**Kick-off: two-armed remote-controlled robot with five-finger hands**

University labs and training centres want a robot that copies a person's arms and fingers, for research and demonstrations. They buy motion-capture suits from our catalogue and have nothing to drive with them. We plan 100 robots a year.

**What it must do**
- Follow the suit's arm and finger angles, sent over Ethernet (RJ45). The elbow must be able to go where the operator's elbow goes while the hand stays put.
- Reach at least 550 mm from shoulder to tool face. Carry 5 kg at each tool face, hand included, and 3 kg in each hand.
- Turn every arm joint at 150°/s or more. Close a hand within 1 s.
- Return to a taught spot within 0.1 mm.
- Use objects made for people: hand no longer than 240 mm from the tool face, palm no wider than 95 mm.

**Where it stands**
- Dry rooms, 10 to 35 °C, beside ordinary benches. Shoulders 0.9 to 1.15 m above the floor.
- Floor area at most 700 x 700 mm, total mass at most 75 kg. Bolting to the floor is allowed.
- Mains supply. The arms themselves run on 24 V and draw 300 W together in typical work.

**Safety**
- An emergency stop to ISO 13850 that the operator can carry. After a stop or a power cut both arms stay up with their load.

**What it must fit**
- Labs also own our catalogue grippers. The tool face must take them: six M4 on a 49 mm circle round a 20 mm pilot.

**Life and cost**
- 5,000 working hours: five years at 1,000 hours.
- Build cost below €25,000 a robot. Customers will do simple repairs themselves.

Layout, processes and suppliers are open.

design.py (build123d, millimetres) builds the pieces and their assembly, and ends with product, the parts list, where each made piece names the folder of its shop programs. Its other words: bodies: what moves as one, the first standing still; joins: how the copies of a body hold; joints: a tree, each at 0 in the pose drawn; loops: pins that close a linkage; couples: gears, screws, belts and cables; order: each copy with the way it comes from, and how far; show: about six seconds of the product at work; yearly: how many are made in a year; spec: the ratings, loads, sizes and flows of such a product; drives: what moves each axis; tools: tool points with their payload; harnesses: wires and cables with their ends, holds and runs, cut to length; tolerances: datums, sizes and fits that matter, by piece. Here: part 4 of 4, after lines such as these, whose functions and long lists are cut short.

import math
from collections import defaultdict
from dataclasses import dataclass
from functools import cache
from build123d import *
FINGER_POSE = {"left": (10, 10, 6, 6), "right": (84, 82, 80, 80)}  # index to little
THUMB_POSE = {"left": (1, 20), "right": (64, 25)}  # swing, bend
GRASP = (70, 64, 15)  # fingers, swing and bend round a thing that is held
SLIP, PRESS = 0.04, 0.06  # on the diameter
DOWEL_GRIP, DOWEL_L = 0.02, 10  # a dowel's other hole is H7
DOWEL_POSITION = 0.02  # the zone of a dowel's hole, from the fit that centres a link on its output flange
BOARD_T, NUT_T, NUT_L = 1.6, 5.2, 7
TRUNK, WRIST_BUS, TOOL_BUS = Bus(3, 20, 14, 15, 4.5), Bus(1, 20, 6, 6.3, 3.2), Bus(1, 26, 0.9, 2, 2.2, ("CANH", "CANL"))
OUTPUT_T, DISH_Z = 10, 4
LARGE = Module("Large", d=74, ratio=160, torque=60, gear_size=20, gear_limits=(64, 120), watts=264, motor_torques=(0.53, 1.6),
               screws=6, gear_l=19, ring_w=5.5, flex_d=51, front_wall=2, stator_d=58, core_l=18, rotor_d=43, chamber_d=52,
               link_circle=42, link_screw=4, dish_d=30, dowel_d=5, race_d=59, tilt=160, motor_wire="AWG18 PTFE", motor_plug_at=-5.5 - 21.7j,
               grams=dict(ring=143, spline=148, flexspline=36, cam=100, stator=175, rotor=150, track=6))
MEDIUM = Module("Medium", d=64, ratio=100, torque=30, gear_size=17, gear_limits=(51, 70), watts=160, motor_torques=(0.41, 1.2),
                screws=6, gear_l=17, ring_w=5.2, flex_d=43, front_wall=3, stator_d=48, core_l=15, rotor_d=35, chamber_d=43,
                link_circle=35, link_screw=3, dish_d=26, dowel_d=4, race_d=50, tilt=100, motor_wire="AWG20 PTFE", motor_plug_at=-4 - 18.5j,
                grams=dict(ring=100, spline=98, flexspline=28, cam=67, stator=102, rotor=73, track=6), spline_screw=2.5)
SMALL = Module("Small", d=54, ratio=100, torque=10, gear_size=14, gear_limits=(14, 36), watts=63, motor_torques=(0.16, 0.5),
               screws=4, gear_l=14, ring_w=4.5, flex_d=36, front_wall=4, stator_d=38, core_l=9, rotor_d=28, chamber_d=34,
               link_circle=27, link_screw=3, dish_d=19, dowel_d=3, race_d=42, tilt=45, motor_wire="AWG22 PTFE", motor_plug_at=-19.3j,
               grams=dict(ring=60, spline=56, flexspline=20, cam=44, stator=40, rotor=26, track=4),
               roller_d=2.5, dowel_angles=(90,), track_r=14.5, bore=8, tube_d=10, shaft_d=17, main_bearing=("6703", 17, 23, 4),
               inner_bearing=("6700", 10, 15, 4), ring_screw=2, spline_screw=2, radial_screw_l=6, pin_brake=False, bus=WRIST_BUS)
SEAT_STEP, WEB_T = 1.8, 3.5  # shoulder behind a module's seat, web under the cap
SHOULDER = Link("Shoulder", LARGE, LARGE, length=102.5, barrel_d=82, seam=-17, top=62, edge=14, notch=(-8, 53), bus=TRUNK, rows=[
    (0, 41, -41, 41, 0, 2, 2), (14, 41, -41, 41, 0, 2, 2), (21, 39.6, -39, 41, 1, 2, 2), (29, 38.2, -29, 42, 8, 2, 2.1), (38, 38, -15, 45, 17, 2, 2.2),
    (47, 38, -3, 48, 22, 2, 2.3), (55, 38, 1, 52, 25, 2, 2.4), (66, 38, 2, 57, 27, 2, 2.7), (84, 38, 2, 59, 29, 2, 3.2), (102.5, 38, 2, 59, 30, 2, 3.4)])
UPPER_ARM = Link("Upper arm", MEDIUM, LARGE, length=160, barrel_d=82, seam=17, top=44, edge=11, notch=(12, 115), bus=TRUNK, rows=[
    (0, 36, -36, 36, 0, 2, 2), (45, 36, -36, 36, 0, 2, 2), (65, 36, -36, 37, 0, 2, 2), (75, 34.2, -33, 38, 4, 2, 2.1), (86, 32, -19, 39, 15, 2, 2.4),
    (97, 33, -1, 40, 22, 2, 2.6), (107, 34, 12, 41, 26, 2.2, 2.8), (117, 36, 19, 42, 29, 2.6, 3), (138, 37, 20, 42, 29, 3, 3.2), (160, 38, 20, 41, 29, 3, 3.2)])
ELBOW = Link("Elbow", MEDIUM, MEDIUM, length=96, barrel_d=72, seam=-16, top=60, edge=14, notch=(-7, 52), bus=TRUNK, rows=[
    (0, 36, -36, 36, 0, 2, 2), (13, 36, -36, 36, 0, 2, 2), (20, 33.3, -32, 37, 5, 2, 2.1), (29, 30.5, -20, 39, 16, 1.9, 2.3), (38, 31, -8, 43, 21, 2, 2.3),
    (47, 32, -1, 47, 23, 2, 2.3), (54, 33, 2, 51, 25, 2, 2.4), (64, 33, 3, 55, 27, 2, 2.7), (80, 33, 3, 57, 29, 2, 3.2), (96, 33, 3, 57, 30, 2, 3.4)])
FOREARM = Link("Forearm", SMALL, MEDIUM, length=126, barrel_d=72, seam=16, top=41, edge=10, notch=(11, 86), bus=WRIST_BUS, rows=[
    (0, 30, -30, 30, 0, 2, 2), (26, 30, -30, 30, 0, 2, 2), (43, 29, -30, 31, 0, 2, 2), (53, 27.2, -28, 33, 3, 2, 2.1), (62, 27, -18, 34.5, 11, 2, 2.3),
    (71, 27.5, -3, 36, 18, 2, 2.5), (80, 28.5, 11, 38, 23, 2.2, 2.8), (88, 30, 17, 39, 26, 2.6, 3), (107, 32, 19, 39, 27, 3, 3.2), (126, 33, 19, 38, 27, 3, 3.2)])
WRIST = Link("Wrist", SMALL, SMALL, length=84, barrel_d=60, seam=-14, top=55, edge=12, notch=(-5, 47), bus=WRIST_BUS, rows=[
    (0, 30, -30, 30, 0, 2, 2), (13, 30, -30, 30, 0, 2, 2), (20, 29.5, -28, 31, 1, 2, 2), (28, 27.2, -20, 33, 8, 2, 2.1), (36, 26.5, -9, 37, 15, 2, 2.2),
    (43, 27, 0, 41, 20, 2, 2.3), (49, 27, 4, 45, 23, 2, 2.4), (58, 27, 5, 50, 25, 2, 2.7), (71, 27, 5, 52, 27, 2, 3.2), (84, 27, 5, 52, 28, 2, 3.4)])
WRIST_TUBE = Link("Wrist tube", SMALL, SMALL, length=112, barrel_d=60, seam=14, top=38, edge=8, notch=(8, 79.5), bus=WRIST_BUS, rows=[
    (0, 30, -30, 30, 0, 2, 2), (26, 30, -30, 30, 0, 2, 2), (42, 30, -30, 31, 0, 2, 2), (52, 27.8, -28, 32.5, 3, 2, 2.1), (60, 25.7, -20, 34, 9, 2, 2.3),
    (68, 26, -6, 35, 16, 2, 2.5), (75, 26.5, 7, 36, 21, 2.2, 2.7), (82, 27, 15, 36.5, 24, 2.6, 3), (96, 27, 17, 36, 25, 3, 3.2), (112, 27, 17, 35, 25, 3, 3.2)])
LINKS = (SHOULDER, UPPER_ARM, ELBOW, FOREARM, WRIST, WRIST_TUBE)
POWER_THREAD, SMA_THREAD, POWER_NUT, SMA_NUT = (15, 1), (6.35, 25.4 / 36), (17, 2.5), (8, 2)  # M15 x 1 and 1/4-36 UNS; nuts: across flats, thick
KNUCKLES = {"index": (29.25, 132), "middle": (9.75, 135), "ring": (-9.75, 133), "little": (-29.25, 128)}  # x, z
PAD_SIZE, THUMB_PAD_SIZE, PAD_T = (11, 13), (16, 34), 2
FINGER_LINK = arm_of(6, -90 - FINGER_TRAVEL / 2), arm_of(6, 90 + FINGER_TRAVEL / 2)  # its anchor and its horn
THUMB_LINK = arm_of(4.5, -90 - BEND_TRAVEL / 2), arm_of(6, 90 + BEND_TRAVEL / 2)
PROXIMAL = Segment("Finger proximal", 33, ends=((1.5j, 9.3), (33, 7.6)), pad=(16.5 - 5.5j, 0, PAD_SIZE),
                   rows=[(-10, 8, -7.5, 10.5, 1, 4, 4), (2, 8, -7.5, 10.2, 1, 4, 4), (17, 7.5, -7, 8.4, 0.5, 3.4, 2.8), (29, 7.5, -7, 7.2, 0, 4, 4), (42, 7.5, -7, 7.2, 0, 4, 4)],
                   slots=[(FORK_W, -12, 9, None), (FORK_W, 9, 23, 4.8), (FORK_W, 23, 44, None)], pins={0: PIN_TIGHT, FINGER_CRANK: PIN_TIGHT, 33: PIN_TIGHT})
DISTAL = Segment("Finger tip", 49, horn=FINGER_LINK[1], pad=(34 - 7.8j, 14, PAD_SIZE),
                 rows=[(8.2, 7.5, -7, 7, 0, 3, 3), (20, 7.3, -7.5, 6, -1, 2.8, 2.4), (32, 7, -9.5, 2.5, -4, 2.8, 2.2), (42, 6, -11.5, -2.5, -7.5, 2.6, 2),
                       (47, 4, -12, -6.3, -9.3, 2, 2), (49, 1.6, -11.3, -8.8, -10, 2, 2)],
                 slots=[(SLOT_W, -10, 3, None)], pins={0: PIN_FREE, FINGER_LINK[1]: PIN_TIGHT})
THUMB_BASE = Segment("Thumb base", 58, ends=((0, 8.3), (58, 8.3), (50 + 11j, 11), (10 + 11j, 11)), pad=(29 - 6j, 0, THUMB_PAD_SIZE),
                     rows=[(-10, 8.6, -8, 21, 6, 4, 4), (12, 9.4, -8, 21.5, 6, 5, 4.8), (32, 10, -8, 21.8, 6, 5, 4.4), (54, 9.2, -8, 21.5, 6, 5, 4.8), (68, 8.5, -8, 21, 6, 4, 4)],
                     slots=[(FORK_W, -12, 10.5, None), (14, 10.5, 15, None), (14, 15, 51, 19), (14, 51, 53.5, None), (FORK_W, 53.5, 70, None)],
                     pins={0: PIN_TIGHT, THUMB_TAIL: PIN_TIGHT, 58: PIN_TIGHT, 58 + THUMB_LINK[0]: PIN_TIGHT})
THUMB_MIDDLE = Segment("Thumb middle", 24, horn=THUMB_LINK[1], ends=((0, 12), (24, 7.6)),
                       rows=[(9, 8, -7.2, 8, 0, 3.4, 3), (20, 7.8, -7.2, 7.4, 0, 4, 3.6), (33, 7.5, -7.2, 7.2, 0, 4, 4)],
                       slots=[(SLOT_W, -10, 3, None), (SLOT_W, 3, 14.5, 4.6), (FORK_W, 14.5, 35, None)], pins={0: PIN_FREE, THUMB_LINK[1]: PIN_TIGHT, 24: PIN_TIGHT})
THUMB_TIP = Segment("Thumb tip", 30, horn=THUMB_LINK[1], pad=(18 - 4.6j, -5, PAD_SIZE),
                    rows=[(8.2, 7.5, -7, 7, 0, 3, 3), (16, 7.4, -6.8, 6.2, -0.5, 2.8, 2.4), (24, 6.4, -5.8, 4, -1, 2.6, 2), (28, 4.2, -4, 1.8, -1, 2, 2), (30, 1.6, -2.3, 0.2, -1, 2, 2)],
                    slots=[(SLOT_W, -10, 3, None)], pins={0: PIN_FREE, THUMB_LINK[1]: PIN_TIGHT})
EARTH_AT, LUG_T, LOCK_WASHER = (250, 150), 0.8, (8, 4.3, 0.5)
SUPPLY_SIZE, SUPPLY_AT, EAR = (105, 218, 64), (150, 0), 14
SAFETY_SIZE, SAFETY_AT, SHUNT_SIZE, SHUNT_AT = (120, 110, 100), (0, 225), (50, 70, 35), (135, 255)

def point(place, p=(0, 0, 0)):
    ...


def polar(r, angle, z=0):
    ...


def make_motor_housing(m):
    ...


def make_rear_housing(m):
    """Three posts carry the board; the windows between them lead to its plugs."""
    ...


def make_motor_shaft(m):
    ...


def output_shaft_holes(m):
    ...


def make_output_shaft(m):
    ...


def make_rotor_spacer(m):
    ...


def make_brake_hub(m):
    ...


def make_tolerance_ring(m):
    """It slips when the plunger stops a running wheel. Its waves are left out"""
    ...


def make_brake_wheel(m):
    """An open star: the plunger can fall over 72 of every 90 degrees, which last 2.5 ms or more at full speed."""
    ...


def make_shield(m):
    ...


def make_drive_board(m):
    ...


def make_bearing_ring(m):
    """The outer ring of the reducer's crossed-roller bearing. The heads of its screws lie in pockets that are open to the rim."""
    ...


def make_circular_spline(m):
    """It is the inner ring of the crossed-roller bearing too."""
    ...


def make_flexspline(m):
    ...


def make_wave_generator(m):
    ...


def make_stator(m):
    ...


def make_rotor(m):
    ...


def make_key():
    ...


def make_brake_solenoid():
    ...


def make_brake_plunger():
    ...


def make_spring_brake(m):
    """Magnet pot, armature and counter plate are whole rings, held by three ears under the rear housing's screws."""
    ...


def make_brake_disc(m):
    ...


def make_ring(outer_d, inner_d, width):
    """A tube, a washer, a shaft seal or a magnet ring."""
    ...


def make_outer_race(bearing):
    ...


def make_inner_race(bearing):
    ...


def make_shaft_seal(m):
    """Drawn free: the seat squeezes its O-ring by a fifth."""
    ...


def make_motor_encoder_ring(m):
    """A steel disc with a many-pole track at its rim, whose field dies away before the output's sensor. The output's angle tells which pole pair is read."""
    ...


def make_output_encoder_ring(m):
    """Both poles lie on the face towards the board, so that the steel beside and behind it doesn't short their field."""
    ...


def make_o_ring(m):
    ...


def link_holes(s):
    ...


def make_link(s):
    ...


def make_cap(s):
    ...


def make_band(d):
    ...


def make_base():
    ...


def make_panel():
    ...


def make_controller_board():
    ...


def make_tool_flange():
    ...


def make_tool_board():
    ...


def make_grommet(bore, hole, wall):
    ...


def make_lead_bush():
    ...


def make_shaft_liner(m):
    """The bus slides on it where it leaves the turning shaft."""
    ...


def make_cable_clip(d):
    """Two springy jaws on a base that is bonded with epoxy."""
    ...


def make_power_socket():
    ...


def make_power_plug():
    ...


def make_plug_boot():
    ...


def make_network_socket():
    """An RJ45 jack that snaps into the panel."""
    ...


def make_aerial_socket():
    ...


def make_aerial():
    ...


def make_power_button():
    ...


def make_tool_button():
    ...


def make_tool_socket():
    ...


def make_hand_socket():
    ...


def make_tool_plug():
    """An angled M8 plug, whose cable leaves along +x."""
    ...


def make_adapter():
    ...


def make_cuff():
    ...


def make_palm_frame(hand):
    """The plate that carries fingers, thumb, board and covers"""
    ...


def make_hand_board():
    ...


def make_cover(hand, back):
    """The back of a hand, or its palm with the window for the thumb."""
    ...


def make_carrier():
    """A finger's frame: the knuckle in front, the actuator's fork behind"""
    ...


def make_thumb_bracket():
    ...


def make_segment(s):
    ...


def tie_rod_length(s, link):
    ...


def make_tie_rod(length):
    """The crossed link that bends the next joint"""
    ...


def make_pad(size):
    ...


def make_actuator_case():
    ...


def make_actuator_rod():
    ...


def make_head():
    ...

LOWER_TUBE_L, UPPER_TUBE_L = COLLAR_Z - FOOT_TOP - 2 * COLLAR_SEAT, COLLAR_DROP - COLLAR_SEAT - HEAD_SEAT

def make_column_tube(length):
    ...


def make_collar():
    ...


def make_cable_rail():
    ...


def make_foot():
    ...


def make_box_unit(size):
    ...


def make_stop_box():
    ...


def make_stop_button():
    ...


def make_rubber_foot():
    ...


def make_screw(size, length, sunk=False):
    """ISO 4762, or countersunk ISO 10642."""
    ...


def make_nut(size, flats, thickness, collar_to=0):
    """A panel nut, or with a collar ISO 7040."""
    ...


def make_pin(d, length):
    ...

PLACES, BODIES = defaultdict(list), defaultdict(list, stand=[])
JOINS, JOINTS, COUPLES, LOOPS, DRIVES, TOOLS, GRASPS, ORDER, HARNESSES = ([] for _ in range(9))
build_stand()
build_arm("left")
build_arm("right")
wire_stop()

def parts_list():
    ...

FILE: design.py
def dowels_true_to_fit(m, fit_r, holes, place=Location()):
    """Datum A is the face where link and output flange meet, and B the fit that centres them."""
    datums = [polar(m.r - SEAT_STEP, 90, OUTPUT_T), polar(fit_r, 90, OUTPUT_T / 2)]
    return {"datums": [point(place, p) for p in datums],
            "features": [{"at": h.at + h.along * h.depth / 2, "d": h.d, "position": DOWEL_POSITION} for h in holes if h.reamed]}


def tolerances():
    return ({f"{m.name} output shaft": dowels_true_to_fit(m, m.r - SLIP / 2, output_shaft_holes(m)) for m in (LARGE, MEDIUM, SMALL)}
            | {s.name: dowels_true_to_fit(s.bend, s.bend.r, link_holes(s), s.bend_place) for s in LINKS if s.has_cap})


def copies(name, piece):
    return [place * piece for place in PLACES[name]]


if __name__ == "__main__":
    assembly = Compound(children=[
        *copies("Large motor housing", make_motor_housing(LARGE)),  # Large motor housing
        *copies("Large rear housing", make_rear_housing(LARGE)),  # Large rear housing
        *copies("Large motor shaft", make_motor_shaft(LARGE)),  # Large motor shaft
        *copies("Large output shaft", make_output_shaft(LARGE)),  # Large output shaft
        *copies("Large shield", make_shield(LARGE)),  # Large shield
        *copies("Large drive board", make_drive_board(LARGE)),  # Large drive board
        *copies("Large bearing ring", make_bearing_ring(LARGE)),  # Large bearing ring
        *copies("Large circular spline", make_circular_spline(LARGE)),  # Large circular spline
        *copies("Large flexspline", make_flexspline(LARGE)),  # Large flexspline
        *copies("Large wave generator", make_wave_generator(LARGE)),  # Large wave generator
        *copies("Large stator", make_stator(LARGE)),  # Large stator
        *copies("Large rotor", make_rotor(LARGE)),  # Large rotor
        *copies("Large O-ring", make_o_ring(LARGE)),  # Large O-ring
        *copies("Rotor spacer 20", make_rotor_spacer(LARGE)),  # Rotor spacer 20
        *copies("Shaft seal 20", make_shaft_seal(LARGE)),  # Shaft seal 20
        *copies("Shaft liner 9", make_shaft_liner(LARGE)),  # Shaft liner 9
        *copies("Motor encoder ring 20", make_motor_encoder_ring(LARGE)),  # Motor encoder ring 20
        *copies("Output encoder ring 12", make_output_encoder_ring(LARGE)),  # Output encoder ring 12
        *copies("Bearing 6704 outer ring", make_outer_race(LARGE.main_bearing)),  # Bearing 6704 outer ring
        *copies("Bearing 6704 inner ring", make_inner_race(LARGE.main_bearing)),  # Bearing 6704 inner ring
        *copies("Bearing 6701 outer ring", make_outer_race(LARGE.inner_bearing)),  # Bearing 6701 outer ring
        *copies("Bearing 6701 inner ring", make_inner_race(LARGE.inner_bearing)),  # Bearing 6701 inner ring
        *copies("Large brake wheel", make_brake_wheel(LARGE)),  # Large brake wheel
        *copies("Brake hub", make_brake_hub(LARGE)),  # Brake hub
        *copies("Medium motor housing", make_motor_housing(MEDIUM)),  # Medium motor housing
        *copies("Medium rear housing", make_rear_housing(MEDIUM)),  # Medium rear housing
        *copies("Medium motor shaft", make_motor_shaft(MEDIUM)),  # Medium motor shaft
        *copies("Medium output shaft", make_output_shaft(MEDIUM)),  # Medium output shaft
        *copies("Medium shield", make_shield(MEDIUM)),  # Medium shield
        *copies("Medium drive board", make_drive_board(MEDIUM)),  # Medium drive board
        *copies("Medium bearing ring", make_bearing_ring(MEDIUM)),  # Medium bearing ring
        *copies("Medium circular spline", make_circular_spline(MEDIUM)),  # Medium circular spline
        *copies("Medium flexspline", make_flexspline(MEDIUM)),  # Medium flexspline
        *copies("Medium wave generator", make_wave_generator(MEDIUM)),  # Medium wave generator
        *copies("Medium stator", make_stator(MEDIUM)),  # Medium stator
        *copies("Medium rotor", make_rotor(MEDIUM)),  # Medium rotor
        *copies("Medium O-ring", make_o_ring(MEDIUM)),  # Medium O-ring
        *copies("Medium brake wheel", make_brake_wheel(MEDIUM)),  # Medium brake wheel
        *copies("Small motor housing", make_motor_housing(SMALL)),  # Small motor housing
        *copies("Small rear housing", make_rear_housing(SMALL)),  # Small rear housing
        *copies("Small motor shaft", make_motor_shaft(SMALL)),  # Small motor shaft
        *copies("Small output shaft", make_output_shaft(SMALL)),  # Small output shaft
        *copies("Small shield", make_shield(SMALL)),  # Small shield
        *copies("Small drive board", make_drive_board(SMALL)),  # Small drive board
        *copies("Small bearing ring", make_bearing_ring(SMALL)),  # Small bearing ring
        *copies("Small circular spline", make_circular_spline(SMALL)),  # Small circular spline
        *copies("Small flexspline", make_flexspline(SMALL)),  # Small flexspline
        *copies("Small wave generator", make_wave_generator(SMALL)),  # Small wave generator
        *copies("Small stator", make_stator(SMALL)),  # Small stator
        *copies("Small rotor", make_rotor(SMALL)),  # Small rotor
        *copies("Small O-ring", make_o_ring(SMALL)),  # Small O-ring
        *copies("Rotor spacer 17", make_rotor_spacer(SMALL)),  # Rotor spacer 17
        *copies("Shaft seal 17", make_shaft_seal(SMALL)),  # Shaft seal 17
        *copies("Shaft liner 8", make_shaft_liner(SMALL)),  # Shaft liner 8
        *copies("Motor encoder ring 17", make_motor_encoder_ring(SMALL)),  # Motor encoder ring 17
        *copies("Output encoder ring 10", make_output_encoder_ring(SMALL)),  # Output encoder ring 10
        *copies("Bearing 6703 outer ring", make_outer_race(SMALL.main_bearing)),  # Bearing 6703 outer ring
        *copies("Bearing 6703 inner ring", make_inner_race(SMALL.main_bearing)),  # Bearing 6703 inner ring
        *copies("Bearing 6700 outer ring", make_outer_race(SMALL.inner_bearing)),  # Bearing 6700 outer ring
        *copies("Bearing 6700 inner ring", make_inner_race(SMALL.inner_bearing)),  # Bearing 6700 inner ring
        *copies("Base", make_base()),  # Base
        *copies("Shoulder", make_link(SHOULDER)),  # Shoulder
        *copies("Upper arm", make_link(UPPER_ARM)),  # Upper arm
        *copies("Elbow", make_link(ELBOW)),  # Elbow
        *copies("Forearm", make_link(FOREARM)),  # Forearm
        *copies("Wrist", make_link(WRIST)),  # Wrist
        *copies("Wrist tube", make_link(WRIST_TUBE)),  # Wrist tube
        *copies("Upper arm cap", make_cap(UPPER_ARM)),  # Upper arm cap
        *copies("Forearm cap", make_cap(FOREARM)),  # Forearm cap
        *copies("Wrist tube cap", make_cap(WRIST_TUBE)),  # Wrist tube cap
        *copies("Band 82", make_band(SHOULDER.barrel_d)),  # Band 82
        *copies("Band 72", make_band(ELBOW.barrel_d)),  # Band 72
        *copies("Band 60", make_band(WRIST.barrel_d)),  # Band 60
        *copies("Controller board", make_controller_board()),  # Controller board
        *copies("Tool board", make_tool_board()),  # Tool board
        *copies("Hand board", make_hand_board()),  # Hand board
        *copies("Tool flange", make_tool_flange()),  # Tool flange
        *copies("Wrist cuff", make_cuff()),  # Wrist cuff
        *copies("Finger carrier", make_carrier()),  # Finger carrier
        *copies("Thumb bracket", make_thumb_bracket()),  # Thumb bracket
        *copies("Left palm frame", make_palm_frame(-1)),  # Left palm frame
        *copies("Right palm frame", make_palm_frame(1)),  # Right palm frame
        *copies("Connector panel", make_panel()),  # Connector panel
        *copies("Hand adapter", make_adapter()),  # Hand adapter
        *copies("Left palm cover", make_cover(-1, back=False)),  # Left palm cover
        *copies("Left back cover", make_cover(-1, back=True)),  # Left back cover
        *copies("Right palm cover", make_cover(1, back=False)),  # Right palm cover
        *copies("Right back cover", make_cover(1, back=True)),  # Right back cover
        *copies("Finger proximal", make_segment(PROXIMAL)),  # Finger proximal
        *copies("Finger tip", make_segment(DISTAL)),  # Finger tip
        *copies("Thumb base", make_segment(THUMB_BASE)),  # Thumb base
        *copies("Thumb middle", make_segment(THUMB_MIDDLE)),  # Thumb middle
        *copies("Thumb tip", make_segment(THUMB_TIP)),  # Thumb tip
        *copies("Finger proximal tie rod", make_tie_rod(tie_rod_length(PROXIMAL, FINGER_LINK))),  # Finger proximal tie rod
        *copies("Thumb base tie rod", make_tie_rod(tie_rod_length(THUMB_BASE, THUMB_LINK))),  # Thumb base tie rod
        *copies("Thumb middle tie rod", make_tie_rod(tie_rod_length(THUMB_MIDDLE, THUMB_LINK))),  # Thumb middle tie rod
        *copies("Finger pad", make_pad(PAD_SIZE)),  # Finger pad
        *copies("Thumb pad", make_pad(THUMB_PAD_SIZE)),  # Thumb pad
        *copies("Foot plate", make_foot()),  # Foot plate
        *copies("Lower column", make_column_tube(LOWER_TUBE_L)),  # Lower column
        *copies("Upper column", make_column_tube(UPPER_TUBE_L)),  # Upper column
        *copies("Collar", make_collar()),  # Collar
        *copies("Column head", make_head()),  # Column head
        *copies("Cable rail", make_cable_rail()),  # Cable rail
        *copies("Rotor key", make_key()),  # Rotor key
        *copies("Brake solenoid", make_brake_solenoid()),  # Brake solenoid
        *copies("Brake plunger", make_brake_plunger()),  # Brake plunger
        *copies("Large tolerance ring", make_tolerance_ring(LARGE)),  # Large tolerance ring
        *copies("Medium tolerance ring", make_tolerance_ring(MEDIUM)),  # Medium tolerance ring
        *copies("Spring brake", make_spring_brake(SMALL)),  # Spring brake
        *copies("Brake disc", make_brake_disc(SMALL)),  # Brake disc
        *copies("Actuator case", make_actuator_case()),  # Actuator case
        *copies("Actuator rod", make_actuator_rod()),  # Actuator rod
        *copies("Power socket", make_power_socket()),  # Power socket
        *copies("Power socket nut", make_nut(POWER_THREAD[0], *POWER_NUT)),  # Power socket nut
        *copies("Power plug", make_power_plug()),  # Power plug
        *copies("Power plug boot", make_plug_boot()),  # Power plug boot
        *copies("Network socket", make_network_socket()),  # Network socket
        *copies("Aerial socket", make_aerial_socket()),  # Aerial socket
        *copies("Aerial socket nut", make_nut(SMA_THREAD[0], *SMA_NUT)),  # Aerial socket nut
        *copies("Aerial", make_aerial()),  # Aerial
        *copies("Power button", make_power_button()),  # Power button
        *copies("Tool button", make_tool_button()),  # Tool button
        *copies("Tool socket", make_tool_socket()),  # Tool socket
        *copies("Hand socket", make_hand_socket()),  # Hand socket
        *copies("Tool plug", make_tool_plug()),  # Tool plug
        *copies("Cable clip 4.5", make_cable_clip(TRUNK.d)),  # Cable clip 4.5
        *copies("Cable clip 3.2", make_cable_clip(WRIST_BUS.d)),  # Cable clip 3.2
        *copies("Cable clip 2.2", make_cable_clip(TOOL_BUS.d)),  # Cable clip 2.2
        *copies("Grommet 4.5x9", make_grommet(TRUNK.d, LARGE.bore, BOARD_T)),  # Grommet 4.5x9
        *copies("Grommet 3.2x9", make_grommet(WRIST_BUS.d, MEDIUM.bore, BOARD_T)),  # Grommet 3.2x9
        *copies("Grommet 3.2x8", make_grommet(WRIST_BUS.d, SMALL.bore, BOARD_T)),  # Grommet 3.2x8
        *copies("Grommet 2.2x8", make_grommet(TOOL_BUS.d, SMALL.bore, BOARD_T)),  # Grommet 2.2x8
        *copies("Lead bush", make_lead_bush()),  # Lead bush
        *copies("Earth lock washer", make_ring(*LOCK_WASHER)),  # Earth lock washer
        *copies("Power supply", make_box_unit(SUPPLY_SIZE)),  # Power supply
        *copies("Safety unit", make_box_unit(SAFETY_SIZE)),  # Safety unit
        *copies("Shunt regulator", make_box_unit(SHUNT_SIZE)),  # Shunt regulator
        *copies("Stop box", make_stop_box()),  # Stop box
        *copies("Stop button", make_stop_button()),  # Stop button
        *copies("Rubber foot", make_rubber_foot()),  # Rubber foot
        *copies("Lock nut M6", make_nut(6, 10, NUT_T, NUT_L)),  # Lock nut M6
        *copies("Earth screw", make_screw(4, 10)),  # Earth screw
        *copies("Cap screw M6x20", make_screw(6, 20)),  # Cap screw M6x20
        *copies("Cap screw M6x25", make_screw(6, 25)),  # Cap screw M6x25
        *copies("Cap screw M4x10", make_screw(4, 10)),  # Cap screw M4x10
        *copies("Cap screw M2.5x20", make_screw(2.5, 20)),  # Cap screw M2.5x20
        *copies("Cap screw M3x10", make_screw(3, 10)),  # Cap screw M3x10
        *copies("Cap screw M2x8", make_screw(2, 8)),  # Cap screw M2x8
        *copies("Cap screw M2.5x16", make_screw(2.5, 16)),  # Cap screw M2.5x16
        *copies("Cap screw M2x10", make_screw(2, 10)),  # Cap screw M2x10

        *copies("Cap screw M2x12", make_screw(2, 12)),  # Cap screw M2x12
        *copies("Cap screw M2.5x10", make_screw(2.5, 10)),  # Cap screw M2.5x10
        *copies("Cap screw M2x5", make_screw(2, 5)),  # Cap screw M2x5
        *copies("Countersunk screw M3x8", make_screw(3, 8, sunk=True)),  # Countersunk screw M3x8
        *copies("Cap screw M3x8", make_screw(3, 8)),  # Cap screw M3x8
        *copies("Cap screw M2.5x6", make_screw(2.5, 6)),  # Cap screw M2.5x6
        *copies("Countersunk screw M3x6", make_screw(3, 6, sunk=True)),  # Countersunk screw M3x6
        *copies("Cap screw M5x16", make_screw(5, 16)),  # Cap screw M5x16
        *copies("Countersunk screw M2.5x8", make_screw(2.5, 8, sunk=True)),  # Countersunk screw M2.5x8
        *copies("Countersunk screw M4x10", make_screw(4, 10, sunk=True)),  # Countersunk screw M4x10
        *copies("Countersunk screw M3x16", make_screw(3, 16, sunk=True)),  # Countersunk screw M3x16
        *copies("Pin 2x8", make_pin(2, 8)),  # Pin 2x8
        *copies("Pin 2x14", make_pin(2, 14)),  # Pin 2x14
        *copies("Pin 2x18", make_pin(2, 18)),  # Pin 2x18
        *copies("Pin 3x28", make_pin(3, 28)),  # Pin 3x28
        *copies("Pin 3x10", make_pin(3, DOWEL_L)),  # Pin 3x10
        *copies("Pin 4x10", make_pin(4, DOWEL_L)),  # Pin 4x10
        *copies("Pin 5x10", make_pin(5, DOWEL_L)),  # Pin 5x10
    ])


def gesture(seconds, **sides):
    move = {}
    for side, (turns, shut) in sides.items():
        move |= {f"{side} J{k + 1}": turn for k, turn in enumerate(turns)}
        move |= {f"{side} {finger} finger": shut * GRASP[0] - bend for finger, bend in zip(KNUCKLES, FINGER_POSE[side])}
        move |= {f"{side} {joint}": shut * far - now for joint, far, now in zip(("thumb swing", "thumb"), GRASP[1:], THUMB_POSE[side])}
    return {"move": move, "seconds": seconds}


product = {
    "name": "Dual-arm teleoperation robot with five-finger hands",
    "yearly": 100,
    "pieces": parts_list(),
    "tolerances": tolerances(),
    "bodies": BODIES,
    "joins": JOINS,
    "joints": JOINTS,
    "loops": LOOPS,
    "couples": COUPLES,
    "drives": DRIVES,
    "tools": TOOLS,
    "harnesses": HARNESSES,
    "order": ORDER,
    "show": [
        {"move": {"right thumb": -THUMB_POSE["right"][1]}, "seconds": 0.5},
        gesture(1.6, left=((-45, 75, 10, 10, -60, 50, 60), 0), right=((20, -5, -20, -65, -25, 70, 40), 0)),
        gesture(0.9, left=((-45, 75, 10, 10, -60, 50, 60), 1), right=((20, -5, -20, -65, -25, 70, 40), 1)),
        gesture(1.6, left=((-10, 55, -80, 50, -110, 20, 170), 1), right=((-20, 25, 80, -110, 40, 100, -90), 1)),
        gesture(0.9, left=((-10, 55, -80, 50, -110, 70, 170), 0), right=((-20, 25, 80, -110, 40, 50, -90), 0)),
        {"move": {drive["joint"]: 0 for drive in DRIVES if drive["joint"] != "right thumb"}, "seconds": 1.6},
        {"move": {"right thumb": 0}, "seconds": 0.5},
    ],
    "spec": {"grams": 63000, "volts": 24, "watts": 300, "loads": GRASPS},
}
